Our parcel hubs are replacing hand transfer between conveyor lines with robot cells, bought by public tender. We need a design for the six-axis picking robot arm, complete with stand and gripper.

1. Volume: 400 a year.
2. Cartons arrive closed and flat-topped on two lanes 154 mm apart. They are 135 mm wide, 555 mm long, up to 225 mm high and 10 kg. Take one or two at once, and release each separately.
3. Carton tops lie 500 to 1,500 mm above the floor. Reach them 1,800 mm from the arm's vertical turning axis, over 300° round the stand.
4. Turn a carton to show any upright side to a fixed code reader.
5. Other tools will follow: carry 50 kg, tool included, centred up to 100 mm from the flange face and 100 mm off its axis. Flange to ISO 9409-1-100-6-M8.
6. Swing that load half a turn at full reach within 2 s. Return to a taught position within ±0.2 mm.
7. Our floors have four M20 anchors on a 620 mm square. The footplate may be 800 mm square at most, and the whole may weigh 950 kg.
8. The drive cabinet is tendered separately: 200 V motors, a 24B power plug and a 16B signal plug. Air comes at 0.6 MPa in 8 mm tube.
9. If power fails, no axis may sink and no carton may drop. If air fails, cartons must stay held long enough to clear the area.
10. Indoors, 5 to 40 °C, cardboard dust, two shifts. Safety to ISO 10218-1.
11. Regreasing must not require taking a joint apart. Bearings and screws must be standard sizes that we can re-tender.
12. The maker should be an ordinary machinery builder with machining, welding, sheet-metal and paint shops, and with suppliers of forgings, mouldings, castings, springs, rubber, extrusions, electronics and heat treatment.

## Design

**Reach and height**

1. **Shoulder 1,280 mm above the floor.** The gripper's foam face lies 93 mm below the flange, and the flange 175 mm below the wrist centre. Carton tops at 500 to 1,500 mm therefore put the wrist at 768 to 1,768 mm. The shoulder goes near the middle: a 700 mm stand plus 580 mm of base and turret.

2. **Links of 900 and 990 mm, with a 150 mm elbow offset.** The shoulder is 150 mm ahead of the turning axis, so the wrist must get 1,650 mm out and 512 mm down, which is 1,728 mm. The links give 900 + √(990² + 150²) = 1,901 mm.

**Carrying the arm's own weight**

3. **No balancer.** At full stretch with 50 kg, J2 holds 9.81 × (120×0.40 + 80×0.96 + 25×1.43 + 22×1.93 + 5×1.35 + 50×2.19) = about 3,130 N m. The terms are lower arm, elbow, forearm, wrist, hose guide and load; the link masses are estimates. A counterweight 0.5 m behind the axis would need some 640 kg, which breaks the mass limit. A 4.5 kW motor on 129:1 gives 28 × 129 × 0.85 = 3,070 N m and is rated at 3,050, so it is about 3% short at full stretch and, on estimated masses, has only 6% in hand at 1,800 mm. That governs the next three choices.

4. **Wrist motors at the elbow.** A 1 kW motor weighs 3.45 kg. At the wrist each would cost J2 about 65 N m, against 30 at the elbow. All three sit in the elbow housing. J4 drives the forearm, J5 a tube shaft inside it, and J6 a 12.7 mm bar inside the tube. For J6 alone the bar turns at up to 3,760 rpm. On its end bearings alone it would whirl near 2,100 rpm, so two bronze bushes cut the free span to about 540 mm and lift that to about 5,300 rpm.

5. **Iron below, aluminium above.** Base, turret and lower arm are ductile iron. Elbow housing and forearm are A356, because an iron elbow housing would overload J2 even at 1,800 mm. The small wrist castings are iron.

6. **Lower arm on one side only.** A fork would need a second cheek and second bearings. A closed iron box, about 160 × 92 mm at its narrowest with 12 mm walls, sees at most 7,600 N m / 214 cm³ = 36 MPa at J2's peak. It also leaves the outer side free for cables on both axes.

**What each axis needs and gets**

7. Cycloidal reducers carry every joint in their own output bearings.

| Axis | Needed | Rated / peak, N m |
|---|---|---|
| J1 | acceleration, see below | 2,000 / 4,900 |
| J2 | 3,130 | 3,050 / 7,600 |
| J3 | 9.81 × (80×0.06 + 25×0.53 + 22×1.03 + 5×0.45 + 50×1.29) = 1,055 | 1,200 / 3,000 |
| J4, J5 | 50 × 9.81 × √(0.275² + 0.10²) = 144, plus about 15 for the wrist | 240 / 600 |
| J6 | 50 × 9.81 × 0.10 = 49 | 150 / 375 |

   The stretched, loaded arm has about 600 kg m² about J1. The peak gives 4,900 / 600 = 8.2 rad/s², so half a turn at 180°/s takes 1.0 + 0.38 = 1.4 s.

8. **A second bearing for the forearm.** J3's peak tilts the J4 joint with an estimated 1,700 N m. A steel snout on the fixed side of the reducer carries a 6011 bearing 120 mm further in, which sees at most 1,700 / 0.12 = 14 kN.

**Cables, hoses and end stops**

9. **Main harness inside.** It rises through a 56 mm sleeve in J1, crosses to the shoulder axis under a cast cover, climbs in the lower arm and leaves on the elbow axis. Through J1 the wires lie loose over 880 mm, so each twists by itself. Tool air and signals run outside from the elbow, with one loop per wrist axis. This avoids a rotary union, but the loops bend below their rated radius far out in J4 and J6. The controller must end both axes short of that; the angles have to be worked out.

10. **J1 stops on a plate that yields.** It turns 330° and must still end safely. At 168° each way a screw under the turret meets a stainless tongue 15.9 mm thick. The overrun energy is ½ × 600 × 3.14² = 3.0 kJ. At an estimated 60 kN that bends the neck 50 mm, and the tongue is then replaced. A drive still pushing at its peak adds 4,900 × 0.05 / 0.21 = 1.2 kJ, and the spinning rotor adds more, so the neck has still to be sized for both. J2 and J3 end on urethane; whether the buffers and pad can take an overrun at full speed has to be worked out.

**Stand and gripper**

11. **Welded stand, loose machined top.** J2's peak with the arm upright puts 7,600 + 5,000 × 1.28 = 14 kN m on the floor, where 5,000 N is roughly the sideways push at the shoulder as the arm speeds up. Four 101.6 mm square tubes stand on a 700 mm sole. Machining the top after welding would mean handling the whole frame. Instead a 24 mm plate is finished loose and screwed to plugs in the legs, over picked shims.

12. **Suction from above.** The 19 mm between cartons is tight for jaws. Each lane has its own row of 21 foam cells of 22 mm: 21 × 380 mm² × 0.055 MPa = 440 N for a 98 N carton. Valves are normally open and ejectors have non-return flaps, so only a live output, or leakage once the air is gone, releases a row. Every motor has a spring-applied brake.

**Making it at 400 a year**

- Large housings and covers: sand castings with 3 mm of stock on machined faces. The volume does not repay dies of this size.
- Lower arm: longer than the mill's travel, so three pads are faced and two holes reamed first. Both reducer seats are cut with the arm pinned on these.
- Spur gears: tempered 42CrMo4, hobbed last. Hardened teeth would need grinding.
- Long shafts: one piece each, their ends ground true to each other.
- Flat plates and lids: mostly laser-cut. Gripper bodies and hose guide: extrusions, sawn and drilled.
- Bought: motors, reducers, bearings, seals, mitre gears, jaw coupling, ejectors, valves, connectors.
- Cap screws: only lengths that ISO 4762 lists, which for M6 end at 60 mm and for M20 begin at 30 mm. Right through the hose guide's cross arm a clamp would need M6×90, so its M6×50 end in slot nuts. The valve block's screws are sunk 34 mm, so that M6×60 reach their nuts. On the turret's flanks M20×30 would touch J1's pinion, so M16×25 stand there.

**Putting it together**

1. Weld the stand, then shim and screw on its top.
2. Join J1 reducer, turret, base and sleeve. Set them on two dowels and four M20.
3. Fit J2's reducer and motor, then the lower arm.
4. Build the elbow with its J3, J4 and J5 drives, and bolt it on.
5. Fit the forearm, the picked shim and spacer, then the shafts from the front.
6. Build the wrist, then fit the J6 motor from behind.
7. Fit the elbow duct, draw in the harness, and add the J1 motor and connector plate.
8. Close the covers; add hose guide, gripper and hoses.

Each gear room has a grease nipple and a vent; the wrist's three rooms share one pair. The nipples of J2 and J3 lie behind the cable cover and the duct lid.

**Check against the brief**

- Two lanes, separate release: met; rows 154 mm apart, each with its own valve.
- 1,800 mm at both heights: met, 1,980 mm at the wrist and still 1,810 mm with the outer row, 167 mm off the flange's axis, turned inward. 300°: met, 330°.
- Any side to the reader: missed until the ends of J6 are worked out. It can travel ±450°, of which the hoses must leave a full turn; hose life to be tested.
- 50 kg: at 1,800 mm with the tool plumb J2 needs about 2,860 N m, only 6% under its rated torque and on estimated masses, so the links must be weighed before this counts as met. At full stretch it needs about 3% more than its rated torque; long holds there are to be tested. The controller must set J2's brake whenever the arm stands still there.
- Flange: met; six M8 on a 100 mm circle, 63 mm recess, 8 mm dowel.
- Half a turn in 2 s: met for 50 kg bolted on, 1.4 s by calculation; motor heating over two shifts to be tested. Cartons under their cap take at least 1.7 + 0.5 = 2.2 s; if they must make 2 s too, the rows need more suction.
- ±0.2 mm: to be tested. J1's spur pair alone gives 0.15 / 142.5 / 34 × 2,226 = 0.07 mm of play.
- Anchors and footplate: sizes met, 620 and 700 mm. With the arm over a corner, J2's peak pulls about 14 / (0.62 × √2) = 16 kN on one anchor. To the buyer: do the floors bear that?
- Mass: met, 846 kg by estimate.
- Cabinet plugs, 200 V and air: met; 24B and 16B sockets, 200 V motors, 8 mm union.
- Power failure and air failure: provided for; brake hold, the brakes' jolt on a held carton and holding time to be tested.
- Dust, temperature and ISO 10218-1: to be tested and assessed, the J1 tongue first.
- Regreasing: met, with two covers to remove. Standard screws and separate bearings: met; the reducers' built-in bearings come only with the reducer, so there the need is missed. To the buyer: may reducers be re-tendered whole, bearings included?

Weak spots that I accept:

- At 180°/s and 1,800 mm a 10 kg carton pulls sideways with 178 N. Friction at 0.5 gives (440 − 98) × 0.5 = 171 N, so carton moves run slower. With a factor of 2 on suction only (440 / 2 − 98) × 0.5 = 61 N may pull. The controller must therefore keep cartons level and cap their sideways acceleration, from all axes together, at 6.1 m/s² less half of any upward acceleration. J1 alone thus turns at 105°/s at most, and slower while other axes move or the arm speeds up or slows down. The jolt when the brakes stop the arm has to be tested.
- J4 and J5 together at full speed can ask the J5 motor for 4,080 rpm, above its 4,000, so the controller must hold both to 250°/s when they turn together: 250 / 6 × (31 × 3 + 3) = 4,000 rpm.
- The harness leans on the mouth of the J1 sleeve and needs a wear test.
- The forearm's long even wall may shrink at its centre; the first castings are to be X-rayed.

Open points, not yet in the model that follows:

- Holding up release: the brakes' hold and their jolt on a carton, the holding time without air, the end stops of J1 to J3, the ends of J4 and J6, the weight of the links, the tests of repeatability, motor heating, hoses, harness, dust and temperature, the safety assessment, the demands on the controller (for the cabinet's tender), the buyer's answers on anchors and reducers.
- Can come later: J2's long holds.

design.py (build123d, millimetres) builds the pieces and their assembly, and ends with product, the parts list, where each made piece names the folder of its shop programs. Its other words: bodies: what moves as one, the first standing still; joins: how the copies of a body hold; joints: a tree, each at 0 in the pose drawn; couples: gears, screws, belts and cables; order: each copy with the way it comes from, and how far; show: about six seconds of the product at work; stands: false if it is held, hung or bolted down; mounted: what a wall, door or bench holds; yearly: how many are made in a year; spec: the ratings, loads, sizes and flows of such a product; drives: what moves each axis; tools: tool points with their payload; harnesses: wires and cables with their ends, holds and runs, cut to length. Part 1 of 6:

FILE: design.py
"""Six-axis picking arm, 50 kg, on its pedestal, with a two-row vacuum gripper."""

import math
from collections import namedtuple
from functools import cache

from build123d import *


# ---------------------------------------------------------------- axes
PEDESTAL_H = 700
SHOULDER_X, SHOULDER_Z = 150, 580
ARM_LENGTH = 900
ELBOW_OFFSET = 150
FOREARM_LENGTH = 990
WRIST_LENGTH = 175
HEADING, LEAN, FOLD = 118, 32, 37.5  # the turret from +x, the lower arm from upright, the forearm from square to it
BEND = 90 - LEAN - FOLD

# Each link's frame: x forward, y to the robot's left, z up in the calibration pose.
FLOOR = Location()
BASE = Pos(0, 0, PEDESTAL_H)
TURRET = BASE * Rot(0, 0, HEADING)
SHOULDER = TURRET * Pos(SHOULDER_X, 0, SHOULDER_Z)
ARM = SHOULDER * Rot(0, LEAN, 0)
HEAD = ARM * Pos(0, 0, ARM_LENGTH)
ELBOW = HEAD * Rot(0, FOLD, 0)
DRIVE = ELBOW * Pos(0, 0, ELBOW_OFFSET)
CENTRE = DRIVE * Pos(FOREARM_LENGTH, 0, 0)
WRIST = CENTRE * Rot(0, BEND, 0)
TOOL = Pos((WRIST * Pos(WRIST_LENGTH, 0, 0)).position)

# ---------------------------------------------------------------- standards
STOCK = 3  # on the machined faces of castings
LEAD = 0.8  # chamfer at the mouth of a seat
PILOT = 0.04  # a spigot is this much under its H7 bore
TIGHT, SHRUNK = 0.01, 0.04  # a pressed seat, and a wheel that is put on warm
SLIP = 0.02  # a keyed hub slides on
RUN = 0.1  # between the parts of a bought unit
SHIM, SHORT = 0.5, 0.5  # behind each mitre gear, picked from 0.3 to 0.7 to set its mesh; a shaft ends this short of what its washer clamps
BRIDGE_H = 22  # cast tie bridges
PITCH = {3: 0.5, 4: 0.7, 5: 0.8, 6: 1, 8: 1.25, 10: 1.5, 12: 1.75, 16: 2, 20: 2.5}
TAP_DRILL = {3: 2.5, 4: 3.3, 5: 4.2, 6: 5, 8: 6.8, 10: 8.5, 12: 10.2, 16: 14, 20: 17.5}
CLEARANCE = {3: 3.4, 4: 4.5, 5: 5.5, 6: 6.6, 8: 9, 10: 11, 12: 13.5, 16: 17.5, 20: 22}
COUNTERBORE = {4: 8, 5: 10, 6: 11, 8: 15, 10: 18, 12: 20}
CAP_HEAD = {3: (5.5, 2.5), 4: (7, 3), 5: (8.5, 4), 6: (10, 5), 8: (13, 6), 10: (16, 8), 12: (18, 10), 16: (24, 14), 20: (30, 17)}  # ISO 4762: head, key
BUTTON_HEAD = {4: (7.6, 2.2, 2.5), 5: (9.5, 2.75, 3), 6: (10.5, 3.3, 4)}  # ISO 7380: head, height, key
WASHERS = {6: (6.4, 12, 1.6), 8: (8.4, 16, 1.6), 10: (10.5, 20, 2), 20: (21, 37, 3)}  # ISO 7089, 300 HV
TOOTHED_WASHER, LUG_T = (5.3, 10, 0.6), 1  # DIN 6798 A, under each earth lug; its teeth aren't drawn
DOWEL, FOOT_DOWEL, STOP_PIN = (8, 16), (12, 30), (16, 50)  # ISO 2338
DOWEL_PLAY = 1  # of two dowels the second stands in a slot that points at the first, with this much room each way
BEARINGS = {"6816": (80, 100, 10), "6011": (55, 90, 18), "6907": (35, 55, 10), "6305": (25, 62, 17), "6811": (55, 72, 9), "6900": (10, 22, 6), "6800": (10, 19, 5), "R1212": (12.7, 19.05, 3.97)}
WAY = {"+X": Vector(1, 0, 0), "-X": Vector(-1, 0, 0), "+Y": Vector(0, 1, 0), "-Y": Vector(0, -1, 0), "+Z": Vector(0, 0, 1), "-Z": Vector(0, 0, -1)}

# ---------------------------------------------------------------- drawing aids
# A place across an axis is (u, v): (y, z) across X, (x, z) across Y, (x, y) across Z.
# An outline is a belt round circles (u, v, r), anticlockwise; r < 0 is a hollow corner.
Hole = namedtuple("Hole", "at along d depth tap thread flat fine", defaults=(0, 0, False, 0))
Seat = namedtuple("Seat", "out at d mouth floor free fit", defaults=(0, False))  # bored from the side `out`; free: the opening in its floor
Land = namedtuple("Land", "out level outline width")  # a machined face, `width` in from its outline
Screws = namedtuple("Screws", "frame d length out level points grip sink button through", defaults=(0, False, 0))
Port = namedtuple("Port", "frame out level at depth")
Gear = namedtuple("Gear", "module teeth")


def spot(axis, level, u, v):
    return Vector({"X": (level, u, v), "Y": (u, level, v), "Z": (u, v, level)}[axis[-1]])


def sense(out):
    return 1 if out[0] == "+" else -1


def polar(r, angle, u=0, v=0):
    return u + r * math.cos(math.radians(angle)), v + r * math.sin(math.radians(angle))


def ring(r, count, first=0, at=(0, 0)):
    return [polar(r, first + 360 * k / count, *at) for k in range(count)]


def grid(us, vs):
    return [(u, v) for u in us for v in vs]


def place(frame, axis, level, at=(0, 0), turn=0, x=None):
    """A piece's place: its z along the axis, its x along u, then turned about z."""
    plane = Plane(spot(axis, level, *at), x_dir=WAY[x] if x else spot(axis, 0, 1, 0), z_dir=WAY[axis])
    return frame * plane.location * Rot(0, 0, turn)


def point(frame, *at):
    return [round(c, 4) for c in (frame * Pos(*at)).position]


def way(frame, *along):
    return [round(c, 7) for c in (frame * Pos(*along)).position - frame.position]


def corners(*points):
    """The outline of a polygon (u, v, corner radius), anticlockwise."""
    circles = []
    for a, b, c in zip(points[-1:] + points[:-1], points, points[1:] + points[:1]):
        into, out = complex(b[0] - a[0], b[1] - a[1]), complex(c[0] - b[0], c[1] - b[1])
        into, out = into / abs(into), out / abs(out)
        r = math.copysign(b[2], (out / into).imag)
        centre = complex(*b[:2]) + r * 1j * (into + out) / (1 + (out / into).real)
        circles.append((centre.real, centre.imag, r))
    return circles


def panel(u0, u1, v0, v1, r):
    return corners((u0, v0, r), (u1, v0, r), (u1, v1, r), (u0, v1, r))


def around(at, w, h, r):
    return panel(at[0] - w / 2, at[0] + w / 2, at[1] - h / 2, at[1] + h / 2, r)


def normals(outline):
    """The outward normal of the straight that leaves each circle."""
    result = []
    for a, b in zip(outline, outline[1:] + outline[:1]):
        span = complex(b[0] - a[0], b[1] - a[1])
        lean = (a[2] - b[2]) / abs(span)
        result.append(span / abs(span) * complex(lean, -math.sqrt(1 - lean**2)))
    return result


def inset(outline, by, least=3):
    """The outline moved inward; corners keep a radius of `least`."""
    if len(outline) == 1:
        return [(*outline[0][:2], outline[0][2] - by)]
    sides, circles = normals(outline), []
    for (u, v, r), a, b in zip(outline, sides[-1:] + sides[:-1], sides):
        new = math.copysign(max(math.copysign(1, r) * (r - by), min(least, abs(r))), r)
        shift = (r - by - new) * (a + b) / max(1 + (b / a).real, 1e-6)
        circles.append((u + shift.real, v + shift.imag, new))
    return circles


def arcs(outline):
    """Start, middle and end of each of the outline's arcs, as complex numbers."""
    sides, result = normals(outline), []
    for (u, v, r), a, b in zip(outline, sides[-1:] + sides[:-1], sides):
        sweep = math.copysign(math.atan2((b / a).imag, (b / a).real) * math.copysign(1, r) % math.tau, r)
        middle = a * complex(math.cos(sweep / 2), math.sin(sweep / 2))
        result.append([complex(u, v) + r * n for n in (a, middle, b)])
    return result


def contour(axis, level, outline):
    if len(outline) == 1:
        return Wire.make_circle(outline[0][2], Plane(spot(axis, level, *outline[0][:2]), x_dir=spot(axis, 0, 0.6, -0.8), z_dir=WAY["+" + axis[-1]]))
    turns = [[spot(axis, level, p.real, p.imag) for p in arc] for arc in arcs(outline)]
    edges = [e for a, b in zip(turns, turns[1:] + turns[:1]) for e in (Edge.make_three_point_arc(*a), Edge.make_line(a[2], b[0]))]
    return Wire(edges)


def block(axis, start, end, outline, draft=0, first=0, last=0, to=None, mode=Mode.ADD):
    """Extrudes the outline, with draft or lofted `to` another; first and last round the edges at its ends."""
    bottom = contour(axis, start, outline)
    if draft or to:
        top = to or inset(outline, abs(end - start) * math.tan(math.radians(draft)))
        solid = Solid.make_loft([bottom, contour(axis, end, top)], ruled=True)
    else:
        solid = Solid.extrude(Face(bottom), spot(axis, end - start, 0, 0))
    for level, radius in ((start, first), (end, last)):
        if radius:
            solid = solid.fillet(radius, edges_at(solid, axis, level))
    add(solid, mode=mode)


def edges_at(shape, axis, level):
    return [e for e in shape.edges() if all(abs(e.position_at(t).dot(WAY["+" + axis[-1]]) - level) < 1e-3 for t in (0, 0.4, 1))]


def section(points, axis="Z", at=(0, 0)):
    """Half a round piece's section from (r, level) or (r, level, corner radius)."""
    radial = spot(axis, 0, 0.6, -0.8)
    spots = [spot(axis, p[1], *at) + radial * p[0] for p in points]
    face = Face(Wire.make_polygon(spots))
    for p, where in zip(points, spots):
        if len(p) > 2:
            face = face.fillet_2d(p[2], [face.vertices().sort_by_distance(where)[0]])
    return face


def turned(points, axis="Z", at=(0, 0), mode=Mode.ADD):
    revolve(section(points, axis, at), Axis(spot(axis, 0, *at), WAY["+" + axis[-1]]), mode=mode)


def disc(axis, start, end, at, d, mode=Mode.ADD):
    block(axis, start, end, [(*at, d / 2)], mode=mode)


def hexagon(across, z0, z1):
    return Solid.extrude(Face(Wire.make_polygon([(*p, z0) for p in ring(across / math.sqrt(3), 6)])), (0, 0, z1 - z0))


def drill(holes):
    tools = []
    for h in holes:
        mouth = [(h.tap / 2, -0.5), (h.tap / 2, h.thread), (h.d / 2, h.thread)] if h.tap else [(h.d / 2, -0.5)]
        tip = h.depth + (0 if h.flat else 0.3 * h.d)
        face = Face(Wire.make_polygon([(r, 0, z) for r, z in [(0, -0.5), *mouth, (h.d / 2, h.depth), (0, tip)]]))
        tools.append(Solid.revolve(face, 360, Axis.Z).moved(Plane(h.at, z_dir=h.along).location))
    add(tools, mode=Mode.SUBTRACT)


def machine(features):
    """Cuts a casting's lands and seats."""
    for f in features:
        s = sense(f.out)
        if isinstance(f, Land):
            block(f.out, f.level, f.level + s * (STOCK + 0.5), f.outline, mode=Mode.SUBTRACT)
        else:
            r, lead = f.d / 2, LEAD * f.fit
            mouth = [(r, f.mouth - s * lead), (r + lead + 0.2, f.mouth + s * 0.2)] if lead else [(r, f.mouth + s * 0.2)]
            turned([(0, f.floor), (r, f.floor), *mouth, (0, f.mouth + s * 0.2)], f.out, f.at, Mode.SUBTRACT)


def tapped(out, level, points, d, thread):
    return [Hole(spot(out, level, *p), -WAY[out], TAP_DRILL[d], thread + 2 * PITCH[d], d, thread) for p in points]


def plain(out, level, points, d, depth, flat=False):
    return [Hole(spot(out, level, *p), -WAY[out], d, depth, flat=flat) for p in points]


def dowel_slot(points, d):
    """The outline of the slot round the second of two dowels."""
    (u0, v0), (u, v) = points
    return [(*polar(side * DOWEL_PLAY, math.degrees(math.atan2(v - v0, u - u0)), u, v), (d + SLIP) / 2) for side in (-1, 1)]


def bulkhead(out, level, points, wall):
    """M16x1.5 through a wall."""
    return [Hole(spot(out, level, *p), -WAY[out], 14.5, wall + 4, 16, wall + 3, fine=1.5) for p in points]


def port_seat(port, frame):
    """The flat under a grease nipple or a vent's screw."""
    with BuildPart(mode=Mode.PRIVATE) as seat:
        disc(port.out, port.level, port.level + sense(port.out) * 3, port.at, 14)
    add(frame.inverse() * port.frame * seat.part, mode=Mode.SUBTRACT)


def grease_way(port, frame):
    return seen_from(frame, port, [h._replace(depth=port.depth) for h in tapped(port.out, port.level, [port.at], 8, 9)])


def vent_way(vent, frame, thread=12):
    return seen_from(frame, vent, [h._replace(depth=vent.depth) for h in tapped(vent.out, vent.level, [vent.at], 6, thread)])


def seen_from(frame, screws, holes):
    move = frame.inverse() * screws.frame
    return [h._replace(at=Vector(point(move, *h.at)), along=Vector(way(move, *h.along))) for h in holes]


def clearances(s, frame=None, skip=0, depth=None):
    """The screws' holes, and counterbores, in the piece that they clamp; skip: what lies between it and their heads."""
    level = s.level - sense(s.out) * skip
    holes = plain(s.out, level + sense(s.out) * s.sink, s.points, CLEARANCE[s.d], (depth or s.grip - skip) + s.sink + 0.2)
    if s.sink:
        holes += plain(s.out, level + sense(s.out) * s.sink, s.points, COUNTERBORE[s.d], s.sink, flat=True)
    return seen_from(frame or s.frame, s, holes)


def threads(s, frame=None):
    """The screws' tapped holes."""
    thread = s.through + 2 * PITCH[s.d] if s.through else math.ceil(s.length - s.grip + 1.5 * PITCH[s.d])
    return seen_from(frame or s.frame, s, tapped(s.out, s.level - sense(s.out) * s.grip, s.points, s.d, thread))


def buffer_thread(seat):
    return threads(Screws(seat, 8, 12, "+Z", 0, [(0, 0)], 0), FLOOR)


def tie_bridge(where):
    """A cast lug with an eye for a cable tie; the harness lies on it along x."""
    with BuildPart(mode=Mode.PRIVATE) as bridge:
        block("Y", -7, 7, corners((-26, -3, 1), (26, -3, 1), (20, BRIDGE_H, 5), (-20, BRIDGE_H, 5)))
        block("Y", -8, 8, panel(-9, 9, 4, BRIDGE_H - 7, 3), mode=Mode.SUBTRACT)
    add(where * bridge.part)


def spur(gear, z0, z1):
    """Involute teeth of 20 degrees, one of them on +x."""
    m, count = gear
    pitch_r, edges = m * count / 2, []
    base, root, tip = pitch_r * math.cos(math.radians(20)), pitch_r - 1.25 * m, pitch_r + m
    low = max(base + 0.02 * m, pitch_r - m)

    def half(r):
        rolled = lambda radius: math.tan(math.acos(base / radius)) - math.acos(base / radius)
        return math.degrees((math.pi * m - 2 * BACKLASH * m) / 4 / pitch_r + rolled(pitch_r) - rolled(r))

    foot = half(low) + math.degrees((0.12 + 3 / count) * m / root)
    for k in range(count):
        a, b = 360 * k / count, 360 * (k + 1) / count
        flank = lambda side: [(*polar(r, a + side * half(r)), z0) for r in (low, pitch_r, tip)]
        up, down = flank(-1), flank(1)[::-1]
        feet = [(*polar(root, t), z0) for t in (a - foot, a + foot, b - foot)]
        edges += [Edge.make_line(feet[0], up[0]), Edge.make_three_point_arc(*up), Edge.make_line(up[2], down[0])]
        edges += [Edge.make_three_point_arc(*down), Edge.make_line(down[2], feet[1]), Edge.make_line(feet[1], feet[2])]
    return Face(Wire(edges)), z1 - z0


def cut_teeth(gear, z0, z1):
    """Leaves the teeth of a turned blank between z0 and z1."""
    teeth, width = spur(gear, z0 - 0.5, z1 + 0.5)
    rim = contour("Z", z0 - 0.5, [(0, 0, gear.module * (gear.teeth / 2 + 2))])
    extrude(Face(rim, [teeth.outer_wire()]), width, dir=(0, 0, 1), mode=Mode.SUBTRACT)


def tip_r(gear):
    return gear.module * (gear.teeth / 2 + 1)


def apart(a, b):
    return a.module * (a.teeth + b.teeth) / 2


def meshed(a, turn, b, toward):
    """The turn of gear b, which lies at the angle `toward` from gear a."""
    return toward + 180 + 180 / b.teeth - (turn - toward) * a.teeth / b.teeth


def key_bar(width, r0, r1, z0, z1, mode=Mode.ADD):
    """A key or a keyway on +x."""
    add(Solid.make_box(r1 - r0, width, z1 - z0, Plane((r0, -width / 2, z0))), mode=mode)


# ---------------------------------------------------------------- motors and gears
# AC servomotors: flange, its thickness, spigot, bolt circle and screw, stator, brake and encoder (across, long), shaft (across, shoulder, long), key (wide, high), plug
Motor = namedtuple("Motor", "flange plate spigot circle screw stator brake encoder shaft key plug")
LARGE_MOTOR = Motor(180, 18, 114.3, 200, 12, 135, (140, 48), (84, 32), (35, 8, 65), (10, 3), "M40 6")
ELBOW_MOTOR = Motor(130, 12, 110, 145, 8, 105, (110, 40), (76, 30), (24, 8, 55), (8, 3), "Mega-Fit 2x3")
WRIST_MOTOR = Motor(80, 8, 70, 90, 6, 90, (70, 34), (54, 26), (19, 17, 45), (6, 2.5), "Mini-Fit 2x3")
SOCKETS = {"Mega-Fit 2x3": (18.4, 13, 11), "Mini-Fit 2x3": (13.8, 9.6, 9), "Micro-Fit 2x4": (12.9, 6.9, 6)}  # wide, high, deep
BACKLASH = 0.03  # of the module, off each tooth
# The spur gears are of tempered steel and hobbed last, so nothing warps them: their flanks see 620 MPa at most and bear 750. Case-hardened ones would need their teeth ground
CENTRE_GEAR, J1_PINION = Gear(2.5, 114), Gear(2.5, 30)
WRIST_WHEEL, WRIST_PINION = Gear(1.5, 90), Gear(1.5, 30)
SIDE_GEAR, SPLINE = Gear(1.5, 27), Gear(1, 25)
# Mitre gears: teeth, face, bore, hub, back face from the apex, keyway (wide, high)
Mitre = namedtuple("Mitre", "gear face bore hub back key")
LARGE_MITRE = Mitre(Gear(2, 24), 8, 25, 36, 48, (6, 1.8))
SET_SCREW_Z = 32
SET_SCREW_HOLE = tapped("+Y", LARGE_MITRE.hub / 2, [(0, SET_SCREW_Z)], 5, 6.5)
SMALL_MITRE = Mitre(Gear(1.5, 20), 6, 10, 20, 25, (3, 1.4))
LARGE_SEAT, SMALL_SEAT = LARGE_MITRE.back + SHIM, SMALL_MITRE.back + SHIM
REDUCTION = {"J1": 34, "J2": 129, "J3": 121, "J4": 30, "J5": 31, "J6": 61}

# ---------------------------------------------------------------- pedestal
TOP_W, TOP_T, TOP_CORNER = 580, 24, 14
TUBE, TUBE_WALL, TUBE_R, LEG_AT = 101.6, 4.76, 8, 211
SOLE_W, SOLE_T, ANCHOR_AT = 700, 19.05, 310
LEG_LENGTH, RAIL_LENGTH = 650, 2 * LEG_AT - TUBE
# The top is machined as a loose plate and screwed to a plug in each leg. The shim on each plug is picked so that the top lies flat
PLUG_W, PLUG_T, LEVEL_SHIM, TOP_SINK = TUBE - 2 * TUBE_WALL - 0.1, 19.05, 0.91, 13
PLUG_TOP = PEDESTAL_H - TOP_T - LEVEL_SHIM
TOP_SCREWS = Screws(FLOOR, 12, 30, "+Z", PEDESTAL_H - TOP_SINK, [*ring(256, 4, 45), *ring(324, 4, 45)], TOP_T - TOP_SINK + LEVEL_SHIM, sink=TOP_SINK, through=PLUG_T)

# ---------------------------------------------------------------- base and J1
FOOT_AT, FOOT_H, FOOT_SEAT = 205, 30, 33
BASE_R, BASE_H, BASE_ROOM_R = 187, 172, 176
BASE_FLOOR, BOX_FLOOR = (68, 88), 12
EAR_ROOM, EAR_ROOM_Y = panel(274, 310, FOOT_H, 124, 10), 224  # the ears are cored out from the connector box
FOOT_PAD, SOLE_RELIEF = (180, 272), 4
FOOT_DOWELS = [(-195, -240), (195, 240)]
PANEL_X, PANEL_T = 335, 4.76
# Heavy-duty sockets, size 24B for power and 16B for signals: place, length, cut-out, and span of the screws
Socket = namedtuple("Socket", "at length cut span")
POWER, SIGNAL = Socket((-58, 110), 140, 112, 130), Socket((76, 110), 113, 82, 103)
SOCKET_W, SOCKET_H, SOCKET_CUT_W, HOOD_LENGTH = 43, 29, 35, 96
EARTH_X, BAR_AT, EARTH_BAR, BAR_WAYS, BAR_PITCH = 250, (-119, 90), (84, 12, 10), 9, 7  # the earth bar lies on bare iron
BOARD_AT, BOARD, BOARD_HOLES, STANDOFF_H = (-68, 68), (120, 38, 1.6), grid((-55, 55), (-14, 14)), 12
BATTERY_AT, BATTERY, INLET_AT, EARTH_AT = (66, 66), (26, 52), (116, 62), (12, 58)
BRACKET_T, BRACKET_H, BRACKET_LENGTH, TIE_X = 2.28, 12, 74, 58
HALF_FOOT = [(-203, -35, 25), (-255, -92, 25), (-255, -225, 22), (-225, -255, 22), (-95, -255, 25), (-40, -203, 25), (35, -203, 25), (92, -255, 25), (325, -250, 14)]
FOOT = corners(*HALF_FOOT, *[(x, -y, r) for x, y, r in HALF_FOOT[::-1]])
BASE_PADS = [45 + 90 * k + side for k in range(4) for side in (-21, 21) if k in (1, 2) or (k, side) in ((0, 21), (3, -21))]
J1_CARRIER_R, J1_CASE_R, J1_FLANGE_R = 130, 150, 173
J1_FLANGE = (152, 176)
J1_SUN_R, J1_SUN_TOP = 66, 222
J1_TEETH = (228, 248)
J1_BEARING_Z, J1_SEAL = 263, (66, 90, 10)
J1_FLOAT = 1  # the centre gear's bearing is pressed on the gear; its outer ring slides in the turret's H7 seat and stops this short of the shoulder
SLEEVE_D, SLEEVE_BORE, SLEEVE_FLANGE, SLEEVE_LENGTH = 66, 56, (100, 6), 224
J1_MOTOR_ANGLE, J1_MOTOR_Z = 228, 352
J1_MOTOR_AT = polar(apart(CENTRE_GEAR, J1_PINION), J1_MOTOR_ANGLE)
J1_PINION_LENGTH, J1_WASHER = 118, (44, 8)
J1_GEAR = place(TURRET, "+Z", J1_SUN_TOP, turn=J1_MOTOR_ANGLE)
J1_PINION_Z = J1_MOTOR_Z - LARGE_MOTOR.shaft[1] - J1_PINION_LENGTH
J1_PINION_TURN = meshed(CENTRE_GEAR, J1_MOTOR_ANGLE, J1_PINION, J1_MOTOR_ANGLE)
# J1 ends at 168 degrees each way, where a screw under the turret's nose meets a tongue on the connector box
TONGUE_Z, TONGUE_T, TONGUE_ROOT, TONGUE_HALF = 162, 15.88, 290, 50
HALF_TONGUE = [(198, -28, 6), (222, -28, 4), (230, -14, 5), (TONGUE_ROOT, -26, 8), (TONGUE_ROOT, -TONGUE_HALF, 5), (PANEL_X + 3, -TONGUE_HALF, 8)]
TONGUE = corners(*HALF_TONGUE, *[(x, -y, r) for x, y, r in HALF_TONGUE[::-1]])
TONGUE_BOSS_Z = 135

FOOT_SCREWS = Screws(BASE, 20, 60, "+Z", FOOT_SEAT + WASHERS[20][2], grid((-FOOT_AT, FOOT_AT), (-FOOT_AT, FOOT_AT)), FOOT_SEAT + WASHERS[20][2], through=TOP_T)
J1_CARRIER_SCREWS = Screws(BASE, 16, 45, "-Z", BASE_FLOOR[0], ring(105, 9, 20), BASE_FLOOR[1] - BASE_FLOOR[0])
SLEEVE_SCREWS = Screws(BASE, 6, 16, "-Z", BASE_FLOOR[0] - SLEEVE_FLANGE[1], ring(42, 4, 45), SLEEVE_FLANGE[1])
PANEL_SCREWS = Screws(BASE, 5, 16, "+X", PANEL_X + PANEL_T, grid((-143, -48, 48, 143), (36, 144)), PANEL_T, through=17)
SOCKET_SCREWS = [Screws(BASE, 4, 10, "+X", PANEL_X + PANEL_T + 4, [(s.at[0] + y, s.at[1] + z) for y, z in grid((-s.span / 2, s.span / 2), (-16, 16))], 4, through=PANEL_T) for s in (POWER, SIGNAL)]
BOARD_X = PANEL_X + PANEL_T - STANDOFF_H
BOARD_SCREWS = Screws(BASE, 3, 8, "-X", BOARD_X - BOARD[2], [(BOARD_AT[0] + u, BOARD_AT[1] + v) for u, v in BOARD_HOLES], BOARD[2])
CLIP_SCREW = Screws(BASE, 4, 6, "-X", PANEL_X - 1.5, [BATTERY_AT], 1.5, button=True, through=PANEL_T)
EARTH_GRIP = TOOTHED_WASHER[2] + LUG_T
EARTH_SCREW = Screws(BASE, 5, 8, "-X", PANEL_X - EARTH_GRIP, [EARTH_AT], EARTH_GRIP, through=PANEL_T)
BAR_SCREWS = Screws(BASE, 5, 20, "+X", EARTH_X + EARTH_BAR[2], [(BAR_AT[0], BAR_AT[1] + s) for s in (-37, 37)], EARTH_BAR[2], through=12)
J1_STOP_SCREW = Screws(TURRET, 20, 30, "-Z", 183, [(210, 0)], 0)
TONGUE_SCREWS = Screws(BASE, 20, 40, "+Z", TONGUE_Z + TONGUE_T, grid((313,), (-28, 28)), TONGUE_T, through=TONGUE_Z - TONGUE_BOSS_Z)
BASE_BRIDGE = place(FLOOR, "+Z", BOX_FLOOR - 3, (205, 0), x="-X")
J1_CASE_SCREWS = Screws(TURRET, 12, 45, "-Z", J1_FLANGE[0], ring(162, 12, J1_MOTOR_ANGLE + 15), J1_FLANGE[1] - J1_FLANGE[0])
J1_GEAR_SCREWS = Screws(J1_GEAR, 8, 40, "+Z", J1_TEETH[1] - J1_SUN_TOP, ring(58, 6), J1_TEETH[1] - J1_SUN_TOP)  # their heads pass the bearing
J1_MOTOR_SCREWS = Screws(TURRET, 12, 35, "+Z", J1_MOTOR_Z + LARGE_MOTOR.plate, ring(LARGE_MOTOR.circle / 2, 4, 45, J1_MOTOR_AT), LARGE_MOTOR.plate)
J1_PINION_SCREW = Screws(TURRET, 10, 90, "-Z", J1_PINION_Z - J1_WASHER[1], [J1_MOTOR_AT], J1_WASHER[1])

# ---------------------------------------------------------------- turret and J2
J2_AT = (SHOULDER_X, SHOULDER_Z)
TURRET_R, WALL = 191, 11
TOWER_Z, LID_T = 586, 6
TOWER = corners((-9, -258, 20), (-9, -8, 14), (-78, 2, 20), (-112, 34, 16), (-240, 30, 16), (-318, -65, 26), (-300, -235, 30), (-245, -313, 26), (-52, -305, 26))
HATCH_Y, HATCH_T, HATCH = 50, 1.9, (-238, -112, 419, 555)
DECK_Y, BACK_T = 187, 6.35
SADDLE = corners((72, 258, 14), (72, 325, 30), (-8, 400, 90), (-90, 408, 200), (-254, 412, 18), (-254, 300, 18), (-150, 262, 60))
FORK_Y, FORK_AT = 203, [(-104, 238), (104, 238)]
J2_FACE_Y, J2_END_Y, J2_MOTOR_Y = 30, -175, -62
J2_FLANGE_R, J2_CASE_R, J2_CARRIER_R, J2_FLANGE_Y, J2_OUT_Y = 147, 122, 104, 54, 88
J2_COVER_T = 8
COVER_Y, COVER_FLANGE, COVER_TOP = DECK_Y + BACK_T, 10, 255
COVER_RIM = [(144, 550, 129), (-178, 594, -160), (-244, 422, 10), (-244, 310, 10), (40, 378, 80)]
COVER_BASE = [(146, 549, 124), (-178, 594, -164), (-216, 416, 12), (-216, 316, 12), (39, 378, 76)]
COVER_FACE = [(180, 576, 58), (-123, 538, -146), (-211, 383, 11), (-211, 326, 11), (18, 378, 62)]

LID_SCREWS = Screws(TURRET, 6, 16, "+Z", TOWER_Z + LID_T, [(-20, -20), (-19, -104), (-19, -190), (-28, -262), (-140, -298), (-236, -302), (-289, -228), (-298, -146), (-305, -66), (-232, 19), (-118, 23), (-74, -10)], LID_T)
HATCH_SCREWS = Screws(TURRET, 5, 12, "+Y", HATCH_Y + HATCH_T, grid((-229, -121), (428, 487, 546)), HATCH_T)
FORK_SCREWS = Screws(TURRET, 16, 25, "+Y", FORK_Y, FORK_AT, 0)  # M20 begins at 30 long, which would reach J1's pinion
FAR_FORK_SCREWS = Screws(TURRET, 16, 25, "-Y", -FORK_Y, FORK_AT, 0)
J2_CASE_SCREWS = Screws(SHOULDER, 12, 45, "+Y", J2_FLANGE_Y, ring(135, 16, 11.25), J2_FLANGE_Y - J2_FACE_Y)
J2_MOTOR_SCREWS = Screws(SHOULDER, 12, 35, "-Y", J2_MOTOR_Y - LARGE_MOTOR.plate, ring(LARGE_MOTOR.circle / 2, 4, 45), LARGE_MOTOR.plate, through=20)
J2_COVER_SCREWS = Screws(SHOULDER, 6, 20, "-Y", J2_END_Y - J2_COVER_T, ring(146, 6, 30), J2_COVER_T)
BACK_SCREWS = Screws(TURRET, 8, 20, "+Y", COVER_Y, [(-185, 335), (-185, 385), (22, 335), (-2, 372)], BACK_T)
COVER_SCREWS = Screws(TURRET, 6, 16, "+Y", COVER_Y + COVER_FLANGE, [*[polar(116, a, 144, 550) for a in (-25, 22, 68, 116)], (34, 588), (-38, 501), (-137, 428)], COVER_FLANGE, through=BACK_T)
TAIL_SCREWS = Screws(TURRET, 8, 30, "+Y", COVER_Y + COVER_FLANGE, [(-241, z) for z in (316, 357, 398)], COVER_FLANGE + BACK_T)  # set close, so that mill and driver pass over the deck to the service plate

COVER_BRACKET = place(TURRET, "+Y", COVER_Y, (66, 436), turn=130)
TURRET_BRIDGE = place(FLOOR, "-Y", 22 - WALL, (-8, 492), x="+Z")  # on the J1 axis, as high as the harness can still turn under the roof
# J2 ends on urethane buffers: 83 degrees back, by a finger on the arm's hub, and 137 forward, by the arm's belly
BUFFER, J2_BACK_STOP, EAR_ANGLE, EAR_R, EAR_Y = (32, 12), 83, 68, (153, 196), (35, 67)
EAR = Pos(SHOULDER_X, 0, SHOULDER_Z) * Rot(0, EAR_ANGLE, 0)
BUFFER_SEATS = [place(EAR, "+X", 0, (sum(EAR_Y) / 2, 175)), Pos(104, 125, 304) * Rot(0, 62, 0)]

# ---------------------------------------------------------------- lower arm and J3
ARM_Y, ARM_WALL, HUB_FACE_Y = (88, 180), 12, 168
ARM_SIDE = corners((60, -100, 20), (184, 38, 26), (190, 112, 150), (232, 250, 420), (122, 775, 900), (108, 900, 20), (-72, 900, 20), (-76, 800, 30), (-26, 730, 130), (-20, 330, 500), (-48, 205, 110), (-126, 112, 30), (-100, -60, 20))
ARM_PADS, PAD_TAP, PAD_Y, PAD_THREAD = [(58, 675), (59, 478), (78, 193)], 30, ARM_Y[1] + 4, 9
# The faced pads, and the reamed mouths of two of their holes, are the datum of both reducer seats
TOOLING_MOUTH, TOOLING_AT = (10, 4), [(x - PAD_TAP, z) for x, z in ARM_PADS[::2]]
J2_HUB_R, J2_HUB_Y, J2_FLOOR_Y = 160, 70, 104
J3_HUB_R, J3_HUB_Y, J3_FLOOR_Y = 117, 14, 88
J3_FACE_Y, J3_END_Y, J3_MOTOR_Y = 8, -205, -44
J3_FLANGE_R, J3_CASE_R, J3_CARRIER_R, J3_FLANGE_Y, J3_OUT_Y = 95, 78, 66, 28, 66
J3_COVER_T = 6
ARM_BRIDGE = place(FLOOR, "+Y", J2_FLOOR_Y - 1, (108, 20), turn=-100)  # at the rim of the hub's opening, where a hand reaches it
J1_MOTOR = place(TURRET, "-Z", J1_MOTOR_Z, J1_MOTOR_AT, 180)
J2_MOTOR = place(SHOULDER, "+Y", J2_MOTOR_Y, turn=90)
J3_MOTOR = place(ELBOW, "+Y", J3_MOTOR_Y, turn=180)
INPUT_SCREWS = [Screws(frame, 10, 40, "+Z", m.shaft[2] + 22, [(0, 0)], 22) for frame, m in ((J2_MOTOR, LARGE_MOTOR), (J3_MOTOR, ELBOW_MOTOR))]

# Each ring of screws holds five times its joint's rated torque by friction: 17000 N m at J2, 6700 and 6300 at J3, 900 at the tool flange.
J2_CARRIER_SCREWS = Screws(ARM, 12, 35, "+Y", J2_FLOOR_Y, ring(86, 24, 7.5), J2_FLOOR_Y - J2_OUT_Y)
BOND_SCREW = Screws(ARM, 5, 8, "+Y", J2_FLOOR_Y - 1 + EARTH_GRIP, [(-30, 30)], EARTH_GRIP)  # the lower arm's earth
TIE_MOUNT = (22, 5)  # on the lowest pad, for a tool's cables: across, thick
TIE_MOUNT_SCREW = Screws(ARM, 8, 12, "+Y", PAD_Y + TIE_MOUNT[1], [(ARM_PADS[2][0] + PAD_TAP, ARM_PADS[2][1])], TIE_MOUNT[1])
J3_CARRIER_SCREWS = Screws(HEAD, 12, 45, "+Y", J3_FLOOR_Y, ring(54, 15, 6), J3_FLOOR_Y - J3_OUT_Y)
J3_CASE_SCREWS = Screws(ELBOW, 8, 35, "+Y", J3_FLANGE_Y, ring(87, 20, 9), J3_FLANGE_Y - J3_FACE_Y)
J3_MOTOR_SCREWS = Screws(ELBOW, 8, 25, "-Y", J3_MOTOR_Y - ELBOW_MOTOR.plate, ring(ELBOW_MOTOR.circle / 2, 4, 45), ELBOW_MOTOR.plate, through=15)
J3_COVER_SCREWS = Screws(ELBOW, 5, 16, "-Y", J3_END_Y - J3_COVER_T, ring(107, 6, 30), J3_COVER_T)

# ---------------------------------------------------------------- elbow housing and the wrist's drives
BOX_X, BOX_Y, BOX_TOP = (-166, 205), (-150, 80), 352
BOX_SIDE = corners((BOX_X[0] - 30, 96, 20), (60, 96, 40), (110, 68, 40), (BOX_X[1] + 30, 68, 20), (BOX_X[1] + 30, BOX_TOP + STOCK, 20), (28, BOX_TOP + STOCK, 70), (-75, 299, 70), (BOX_X[0] - 30, 299, 20))
ELBOW_LID = corners((-135, 30, 16), (-20, 30, 16), (-20, 89, 14), (40, 89, 40), (78, 104, 20), (78, 299, 20), (-150, 299, 20), (-150, 46, 16))
ELBOW_LID_T, MOUNT_T = 6, 19.05
J4_AT = (0, ELBOW_OFFSET)
J4_MOTOR_ANGLE, J5_MOTOR_ANGLE = 90, 154  # about the forearm's axis, from +y
J4_MOTOR_AT, J5_MOTOR_AT = (polar(apart(WRIST_WHEEL, WRIST_PINION), a, *J4_AT) for a in (J4_MOTOR_ANGLE, J5_MOTOR_ANGLE))
MOTOR_WALL, J6_WALL = (128, 140), (-78, -66)
J5_WHEEL_X, J4_WHEEL_X, WHEEL_W, J5_BEARING_X = 146, 162, 12, 126
CIRCLIP, CIRCLIP_X, CIRCLIP_GROOVE = (46, 58, 2), J5_BEARING_X + BEARINGS["6907"][2], 2.15  # DIN 472
# A nut on the J5 wheel's hub clamps the bearing's inner ring. Its O-ring rides on the tube shaft, and keeps the grease in the spline and out of the motor room
NUT_THREAD, NUT_D, NUT_AF, NUT_X, NUT_HEX, RELIEF_W = (35, 1.5, 10), 41, 32, (104, J5_BEARING_X), 6, 3  # thread: diameter, pitch, length
# Backlash-free jaw coupling, size 19, clamped on both shafts: outside, length of a hub, and the gap for its spider, in which the jaws slide as the forearm grows
COUPLING_D, COUPLING_HUB, COUPLING_GAP, COUPLING_ROOM = 40, 25, 16, 4
PINION_X, PINION_LENGTH, PINION_W, PINION_WASHER = MOTOR_WALL[0] + WRIST_MOTOR.shaft[1], 30, 14, (25, 4)
GEAR_ROOM = [(*J4_AT, 73), (*J4_MOTOR_AT, 39), (*J5_MOTOR_AT, 39)]
MOUNT = corners((78, 70, 18), (78, 300, 18), (-148, 300, 18), (-148, 70, 18))
MOUNT_DOWELS = [(58, 254), (-134, 100)]  # their seats are cut with the bores of both pieces; they set the J4 mesh and the tube's line
J4_HUB_X, J4_PILOT_R, J4_INPUT_R = BOX_X[1] + MOUNT_T, 44, 22
DUCT_Y, DUCT_LID_T = (184, 244), 3.04
DUCT_ANGLE, DUCT_LENGTH, DUCT_R = 56, 218, (82, 60)
DUCT_END = polar(DUCT_LENGTH, DUCT_ANGLE)
DUCT_TOP = [(0, 0, DUCT_R[0]), (*DUCT_END, DUCT_R[1])]
ROOT_WINDOW = panel(114, 180, 280, 332, 14)
ROOT_FLANGE, ROOT_Y, ROOT_X = 12, 124, 89
PAD_AT, PAD_T = (52, 274), 30
# J3 ends on urethane: 182 degrees back on the pad, and 82 forward on a buffer. Three pins carry the pad's load, 3.6 kN each at the drive's peak
PAD_PINS, PIN_SEAT = [(PAD_AT[0] + 3, PAD_AT[1] + s) for s in (-22, 0, 22)], 26
J3_BUFFER_SEAT = Pos(178, 114, 121) * Rot(0, 177, 0)


def on_duct(along, across):
    return polar(across, DUCT_ANGLE + 90, *polar(along, DUCT_ANGLE))


DUCT_BRACKET = place(ELBOW, "+Y", DUCT_Y[0] + 7, on_duct(82, 0), turn=-DUCT_ANGLE)
ELBOW_BRIDGE = place(FLOOR, "-Z", BOX_TOP - 12, (62, -78))
ROOF_Z, OUTLETS = 299, [(-122, -72), (-122, -108)]  # air and tool signals
J4_MOTOR = place(ELBOW, "+X", MOTOR_WALL[0], J4_MOTOR_AT, 180)
J5_MOTOR = place(ELBOW, "+X", MOTOR_WALL[0], J5_MOTOR_AT, 90)
J6_MOTOR = place(ELBOW, "+X", J6_WALL[0], J4_AT, 90)
BRACKET_SCREWS = [Screws(frame, 5, 8, "+Z", BRACKET_T, [(0, -10), (0, 10)], BRACKET_T, through=wall) for frame, wall in ((COVER_BRACKET, BACK_T), (DUCT_BRACKET, 7))]
J4_MOTOR_SCREWS = Screws(ELBOW, 6, 20, "-X", MOTOR_WALL[0] - WRIST_MOTOR.plate, ring(WRIST_MOTOR.circle / 2, 4, 45, J4_MOTOR_AT), WRIST_MOTOR.plate, through=14)
J5_MOTOR_SCREWS = J4_MOTOR_SCREWS._replace(points=ring(WRIST_MOTOR.circle / 2, 4, 45, J5_MOTOR_AT))
J6_MOTOR_SCREWS = Screws(ELBOW, 6, 16, "-X", J6_WALL[0] - WRIST_MOTOR.plate, ring(WRIST_MOTOR.circle / 2, 4, 45, J4_AT), WRIST_MOTOR.plate)
J4_PINION_SCREW = Screws(ELBOW, 6, 20, "+X", PINION_X + PINION_LENGTH + PINION_WASHER[1], [J4_MOTOR_AT], PINION_WASHER[1])
J5_PINION_SCREW = J4_PINION_SCREW._replace(points=[J5_MOTOR_AT])
MOUNT_SCREWS = Screws(ELBOW, 10, 40, "+X", J4_HUB_X + WASHERS[10][2], [(64, 84), (64, 220), (55, 284), (-55, 284), (-134, 240), (-134, 135), (-100, 84), (-64, 84)], MOUNT_T + WASHERS[10][2])
J4_HUB_SCREWS = Screws(DRIVE, 8, 30, "-X", BOX_X[1] - WASHERS[8][2], ring(54, 8, 22.5), MOUNT_T + WASHERS[8][2])
ELBOW_LID_SCREWS = Screws(ELBOW, 5, 16, "-X", BOX_X[0] - ELBOW_LID_T, [(69, 268), (69, 202), (69, 136), (20, 97), (-30, 96), (-30, 42), (-85, 39), (-139, 48), (-141, 104), (-141, 187), (-141, 270), (-70, 291), (20, 291)], ELBOW_LID_T)
ROOT_SCREWS = Screws(ELBOW, 6, 25, "+Y", BOX_Y[1] + ROOT_FLANGE, [(ROOT_X, 272), (ROOT_X, 322)], ROOT_FLANGE)
LONG_ROOT_SCREWS = Screws(ELBOW, 6, 55, "+Y", ROOT_Y, [(158, 342), (192, 338)], ROOT_Y - BOX_Y[1])
DUCT_LID_SCREWS = Screws(ELBOW, 5, 12, "+Y", DUCT_Y[1] + DUCT_LID_T, [on_duct(a, side * c) for a, c in ((-64, 38), (22, 72), (124, 62), (216, 52), (264, 26)) for side in (-1, 1)], DUCT_LID_T, button=True, through=13)

# ---------------------------------------------------------------- forearm and wrist
FOREARM_X, FOREARM_FLANGES = (244, 815), (30, 15)
FOREARM_PILOT_R = 54
WRIST_FLANGE = corners(*[(*polar(70, 45 + 90 * k + side), 22) for k in range(4) for side in (-17, 17)])
WRIST_X = FOREARM_X[1] - FOREARM_LENGTH
# The tube is located at its front bearing only; at the rear its spline slides in the J5 wheel, and the inner shaft's jaws in their coupling.
TUBE_X, TUBE_D, TUBE_BORE = (NUT_X[0] - 3, FOREARM_LENGTH - SMALL_SEAT), 28.575, 15.875
SPLINE_X, SPLINE_NECK, SPLINE_BORE = (131, 155), (22, 168), 23.2
GEAR_FACE, GEAR_WASHER = 12, (4.3, 13, 2)  # a small mitre's face from its apex
SHAFT_END = GEAR_FACE + SHORT
SHAFT_X, SHAFT_D = (J6_WALL[0] + WRIST_MOTOR.shaft[2] + COUPLING_GAP, FOREARM_LENGTH - SHAFT_END), 12.7
# A bush is pressed from each end of the tube into a reamed seat, down to its shoulder. They cut the inner shaft's span to 540, which lifts its whirl from 2100 to over 5300 rpm; it turns 3760
STEADY, STEADY_SEAT, STEADY_WAY, STEADY_DEPTH = (SHAFT_D + 0.05, 17.5, 12.7), 17.463, 17.859, 170
STEADY_X = (TUBE_X[0] + STEADY_DEPTH - STEADY[2], TUBE_X[1] - STEADY_DEPTH)
TUBE_SEAL, J4_NOSE_X = (28, 42, 7), 290  # keeps the gear room's grease out of the forearm
SEAL_LAND, SEAL_WAY = (352, 374), 27.8  # the land is hardened and plunge-ground to Ra 0.4; behind it the tube is ground smaller, to pass the lip
# The forearm has a second bearing 120 ahead of the reducer's. Of 650 N m at rest and 1700 at J3's peak it takes half or more: 14 kN at most, and it bears 21
SUPPORT_X, SNOUT_FLANGE = (346, 364), (92, 12)
# Its outer ring turns under the load. It goes into the warmed forearm, so tight that it still grips at 85 C, and a retaining ring to DIN 472 locks it
SUPPORT_TIGHT, SUPPORT_MOUTH, SUPPORT_CLIP, SUPPORT_GROOVE = 0.06, SUPPORT_X[0] - 8, (78, 93.5, 3), 3.15
# A shim on the floor of the forearm's seat is picked from 0.2 to 0.8, so that the spacer just nips the front bearing's outer ring as the wrist's flange closes
SPACER_FLOOR, SPACER_SHIM = WRIST_X - 6, (50.1, 61.9, SHIM)  # DIN 988

SPACER_X = (SPACER_FLOOR + SPACER_SHIM[2], -LARGE_SEAT - BEARINGS["6305"][2])
HOUSING_Y = (-40, 42)
CHEEK_Y, CHEEK_FLOOR, SIDE_LID_T = (44, 91), 68, 2.28
CHEEK = [(0, 0, 57), (66, 0, 57)]
RING_R, RING_Y = 88, (-46, -64)
J5_CASE_R, J5_CARRIER_R, J5_FLANGE_Y, J5_PILOT_R, J5_COVER_T = 70, 58, -76, 28, 8
TRANSFER_X = 2 * apart(SIDE_GEAR, SIDE_GEAR)
CARTRIDGE_D, CARTRIDGE_SPIGOT, CARTRIDGE_Y = 55, 34, (SMALL_SEAT, HOUSING_Y[1], 62)
SIDE_TEETH_Y, IDLER_SPIGOT, J5_SEAL = (71, 83), (10, 6), (CARTRIDGE_D, 65, 8)
GREASE_WAY = (22, 5.5)  # through each cartridge and its seat: from the J6 mitres past the side gears to the J5 mitres and the vent
NOSE_R, NOSE_X, J6_FLANGE_X = 62, 146, 158
J6_CASE_R, J6_CARRIER_R = 53, 44
FLANGE_D, FLANGE_T, FLANGE_SEAT, FLANGE_PILOT = 125, 15, 2, (63, 6)  # ISO 9409-1-100-6-M8

FOREARM_SCREWS = Screws(DRIVE, 6, 45, "+X", FOREARM_X[0] + FOREARM_FLANGES[0] + WASHERS[6][2], ring(73, 12, 15), FOREARM_FLANGES[0] + WASHERS[6][2], through=18)
SNOUT_SCREWS = Screws(DRIVE, 8, 25, "+X", J4_NOSE_X + SNOUT_FLANGE[1], ring(38.5, 8), SNOUT_FLANGE[1])
WRIST_SCREWS = Screws(DRIVE, 8, 30, "-X", FOREARM_X[1] - FOREARM_FLANGES[1] - WASHERS[8][2], [polar(58, 45 + 90 * k + side) for k in range(4) for side in (-9, 9)], FOREARM_FLANGES[1] + WASHERS[8][2])
J5_CARRIER_SCREWS = Screws(CENTRE, 8, 40, "-Y", HOUSING_Y[0] - 29, [polar(46, 45 * k) for k in range(-3, 4)], 29, sink=11)
J5_CASE_SCREWS = Screws(WRIST, 6, 30, "-Y", J5_FLANGE_Y - J5_COVER_T, ring(80, 12, 15), RING_Y[1] - J5_FLANGE_Y + J5_COVER_T, through=RING_Y[0] - RING_Y[1])
CROSS_SCREWS = Screws(CENTRE, 4, 30, "+Y", CARTRIDGE_Y[2], [polar(22, a) for a in (40, 100, 260, 320)], CARTRIDGE_Y[2] - CARTRIDGE_Y[1])
TRANSFER_SCREWS = CROSS_SCREWS._replace(frame=WRIST * Pos(TRANSFER_X, 0, 0))
IDLER_FOOT = CHEEK_FLOOR - IDLER_SPIGOT[1]
# A land in the idler's bore stands between its outer rings and holds it both ways; a shim as thick lies between the inner rings
IDLER_LAND_D, IDLER_SHIM = 19, (10.05, 13, 1)
IDLER_LAND = [(sum(SIDE_TEETH_Y) + side * IDLER_SHIM[2]) / 2 for side in (-1, 1)]
IDLER_RACES = (IDLER_LAND[0] - BEARINGS["6900"][2], IDLER_LAND[1] + BEARINGS["6900"][2])
IDLER_SCREW = Screws(WRIST, 4, 30, "+Y", IDLER_RACES[1] + GEAR_WASHER[2], [(TRANSFER_X / 2, 0)], IDLER_RACES[1] + GEAR_WASHER[2] - IDLER_FOOT + 1)
SIDE_LID_SCREWS = Screws(WRIST, 4, 10, "+Y", CHEEK_Y[1] + SIDE_LID_T, [*[polar(51, a) for a in range(90, 271, 45)], *[polar(51, a, CHEEK[1][0]) for a in range(-90, 91, 45)], (33, -51), (33, 51)], SIDE_LID_T, button=True)
J6_CASE_SCREWS = Screws(WRIST, 4, 16, "+X", NOSE_X + 7, ring(57, 16, 11.25), 7, sink=J6_FLANGE_X - NOSE_X - 7)
FLANGE_SCREWS = Screws(TOOL, 6, 16, "-Z", 6.5, ring(38.5, 12, 15), FLANGE_T - FLANGE_SEAT - 6.5, sink=6.5)  # sunk, outside the centring recess

# The turn of each gear as drawn, so that all teeth mesh and all keys lie in their keyways.
J4_PINION_TURN = meshed(WRIST_WHEEL, 0, WRIST_PINION, J4_MOTOR_ANGLE)
J5_PINION_TURN = meshed(WRIST_WHEEL, 0, WRIST_PINION, J5_MOTOR_ANGLE)
J4_ROTOR = place(ELBOW, "+X", MOTOR_WALL[0], J4_MOTOR_AT, J4_PINION_TURN)
J5_ROTOR = place(ELBOW, "+X", MOTOR_WALL[0], J5_MOTOR_AT, J5_PINION_TURN)
AXLE = place(DRIVE, "+X", 0)  # z along the forearm, keys toward +y
J5_DRIVER = place(CENTRE, "-X", 0)
J5_INPUT = place(CENTRE, "-Y", 0, turn=180 / LARGE_MITRE.gear.teeth, x="-X")
CROSS_TURN = 180 + 180 / SMALL_MITRE.gear.teeth - BEND
IDLER_TURN = meshed(SIDE_GEAR, CROSS_TURN, SIDE_GEAR, 0)
TRANSFER_TURN = meshed(SIDE_GEAR, IDLER_TURN, SIDE_GEAR, 0)
CROSS = place(WRIST, "+Y", 0, turn=CROSS_TURN)
IDLER = place(WRIST, "+Y", 0, (TRANSFER_X / 2, 0), IDLER_TURN)
TRANSFER = place(WRIST, "+Y", 0, (TRANSFER_X, 0), TRANSFER_TURN)
J6_INPUT = place(WRIST, "+X", TRANSFER_X, turn=180 / SMALL_MITRE.gear.teeth - TRANSFER_TURN)
# These screws clamp gear, shim and inner rings against the shaft's shoulder, which holds 8 N m by friction; J6's peak is 7.2, and the keys stand by.
MITRE_SCREWS = [Screws(frame, 4, 10, "-Z", GEAR_FACE - GEAR_WASHER[2], [(0, 0)], GEAR_WASHER[2] + SHORT) for frame in (J5_DRIVER, CROSS, TRANSFER, J6_INPUT)]
SIDE_SCREWS = [MITRE_SCREWS[0]._replace(frame=frame, out="+Z", level=SIDE_TEETH_Y[1] + GEAR_WASHER[2]) for frame in (CROSS, TRANSFER)]

# ---------------------------------------------------------------- gripper and hose guide
ADAPTER, ADAPTER_T, ADAPTER_SPIGOT = (-72, 64, -60, 60), 16, (56, 4)
BRIDGE_T, BODY_W, BODY_H, BODY_LENGTH, CAP_T, FOAM_T = 12.7, 130, 52, 234, 12.7, 12
ROW_X, ROW_YS = -65, (0, 154)
ROW_Z = -ADAPTER_T - BRIDGE_T - BODY_H
ROWS = [TOOL * Pos(ROW_X, y, ROW_Z) for y in ROW_YS]
CAP_BOLTS = grid((-56, 56), (10, 34))
SUCTION = grid(range(-90, 91, 30), (-36, 0, 36))
THROTTLE_D, CELL_D = 1, 22  # an open cell leaks 7 l/min; a row holds 440 N at -55 kPa
EJECTOR_Z, EJECTOR_D = 27, 22
SWITCH_AT, SWITCH_H = (-98, 0), 38
CARTON = (555, 135, 225)
PROFILE, GUIDE_X, GUIDE_Y, CROSS_ARM = 40, (-330, 685), -22, 150
GUIDE_Z, ANGLE, ANGLE_T, ANGLE_X = BOX_TOP + PROFILE / 2, 38.1, 4.76, (30, 170)
GUIDE_SIDE = GUIDE_Y + PROFILE / 2
VALVE_X, VALVE_T, VALVE_INLETS, VALVE_OUTLETS, SOLENOIDS, VALVE_SOCKET = 430, 44, (305, 335), (292, 318), (348, 372), 368
# Clamps to DIN 3015-1: long, wide, high, bore, seat of the screws, and how far these stand apart; the two halves are one block
Clamp = namedtuple("Clamp", "length width height bore seat span")
HOSE_CLAMP, TUBE_CLAMP = Clamp(30, 71, 58, 30.8, 40, 52), Clamp(30, 42, 33, 12.7, 22, 26)
CLAMP_BLOCK_T = 19.05
ARM_CLAMP = ELBOW * Pos(GUIDE_X[1] - PROFILE / 2, 92, GUIDE_Z + PROFILE / 2)
NECK_PAD = Rot(50, 0, 0) * Pos(685, 0, 60) * Rot(0, 0, 10)  # on the forearm's far side
NECK_CLAMP = DRIVE * NECK_PAD
NOSE_CLAMP = place(WRIST, "-Y", RING_Y[1] - STOCK - CLAMP_BLOCK_T, (112, 0))
TOOL_CLAMP = TOOL * Pos(-57, 99, -ADAPTER_T) * Rot(0, 0, 20)
SLOT_WASHER = (6.6, 22, 2)  # DIN 440: it bridges the profile's slot
SLOT_LIP = 4  # a slot nut lies under it


def clamp_screws(frame, clamp, length, under=0, **how):
    return Screws(frame, 6, length, "+Z", clamp.seat, grid((0,), (-clamp.span / 2, clamp.span / 2)), clamp.seat + under, sink=clamp.height - clamp.seat, **how)


TOOL_SCREWS = Screws(TOOL, 8, 20, "-Z", -7, ring(50, 6, 30), 7, sink=ADAPTER_T - 7, through=FLANGE_T)
ADAPTER_SCREWS = Screws(TOOL, 8, 25, "+Z", 0, grid((-62, 54), (-47, 47)), ADAPTER_T, through=BRIDGE_T)
BRIDGE_SCREWS = [Screws(row, 6, 20, "+Z", BODY_H + BRIDGE_T, grid((-70, -20), (-42, 42)), BRIDGE_T) for row in ROWS]
CAP_SCREWS = [Screws(row, 5, 20, out, sense(out) * (BODY_LENGTH / 2 + CAP_T - 5), CAP_BOLTS, CAP_T - 5, sink=5) for row in ROWS for out in ("-X", "+X")]
ANGLE_SCREWS = Screws(ELBOW, 8, 16, "+Z", BOX_TOP + ANGLE_T, [(x, GUIDE_SIDE + 24) for x in (60, 150)], ANGLE_T, through=14)
GUIDE_SCREWS = Screws(ELBOW, 6, 55, "+Y", GUIDE_SIDE + ANGLE_T, [(x, GUIDE_Z) for x in (45, 100, 155)], PROFILE + ANGLE_T)
VALVE_SCREWS = Screws(ELBOW, 6, 60, "+Y", GUIDE_SIDE + 10, [(VALVE_X + s, GUIDE_Z) for s in (-18, 18)], PROFILE + 10, sink=VALVE_T - 10)
UNION_PLATE_Y, SPARE_UNIONS = GUIDE_SIDE - PROFILE, [(665, 321), (703, 321)]  # air points for other tools; the hoses to them are left off
CROSS_ARM_SCREW = Screws(ELBOW, 8, 60, "-Y", UNION_PLATE_Y - PANEL_T - WASHERS[8][2], [(GUIDE_X[1] - PROFILE / 2, GUIDE_Z)], PROFILE + PANEL_T + WASHERS[8][2])
UNION_PLATE_SCREW = Screws(ELBOW, 6, 55, "-Y", UNION_PLATE_Y - PANEL_T, [(625, GUIDE_Z)], PROFILE + PANEL_T)
ARM_CLAMP_SCREWS = clamp_screws(ARM_CLAMP, HOSE_CLAMP, 50, SLOT_LIP)
NECK_CLAMP_SCREWS = clamp_screws(NECK_CLAMP, HOSE_CLAMP, 50)
NOSE_CLAMP_SCREWS = clamp_screws(NOSE_CLAMP, TUBE_CLAMP, 50, CLAMP_BLOCK_T)
TOOL_CLAMP_SCREWS = clamp_screws(TOOL_CLAMP, TUBE_CLAMP, 30, through=BRIDGE_T)

# Each gear room has a grease nipple, and far from it a vent whose screw is taken out while greasing; the wrist's three rooms lie in a row between theirs
# The main reducers are fed at their carrier's face and vented on the motor's side, so that new grease drives the old through them.
# J1's nipple is low on the base; those of J2 and J3 stand on the axes, behind the cable cover and the duct's lid.
J1_WAY_R, J1_WAY_ANGLE = 120, 185
J1_WAY_AT = polar(J1_WAY_R, J1_WAY_ANGLE)
J1_PORT, J2_PORT = Port(BASE * Rot(0, 0, J1_WAY_ANGLE), "+X", BASE_R, (0, 76.5), BASE_R - J1_WAY_R + 2), Port(ARM, "+Y", J2_FLOOR_Y - 1, (0, 0), 15)
J3_PORT, J4_PORT = Port(HEAD, "+Y", J3_FLOOR_Y - 1, (0, 0), 21), Port(ELBOW, "-Y", BOX_Y[0] + 1, (170, J5_MOTOR_AT[1]), 33)
WRIST_PORT = Port(WRIST, "-Z", -56.5, (104, 8), 44)  # low enough for nipple and boss to clear the wrist housing at the end of J5
PORTS = [J1_PORT, J2_PORT, J3_PORT, J4_PORT, WRIST_PORT]
VENTS = J1_VENT, J2_VENT, J3_VENT, J4_VENT, WRIST_VENT = [
    Port(TURRET, "-Y", 8 - FORK_Y, (0, 245), 49), Port(SHOULDER * Rot(0, -40, 0), "+X", 149, (-20, 0), 28), Port(ELBOW * Rot(0, 60, 0), "+X", 120, (-23, 0), 44),
    Port(ELBOW, "-Z", 68, (176, 0), 15), Port(CENTRE, "-Z", -44, (0, 8), 20),
]
VENT_SCREWS = [Screws(v.frame, 6, 8, v.out, v.level, [v.at], 0, button=True) for v in VENTS]


# ---------------------------------------------------------------- base
TONGUE_SEAT = panel(TONGUE_ROOT - 2, PANEL_X - 1, 1 - TONGUE_HALF, TONGUE_HALF - 1, 12)
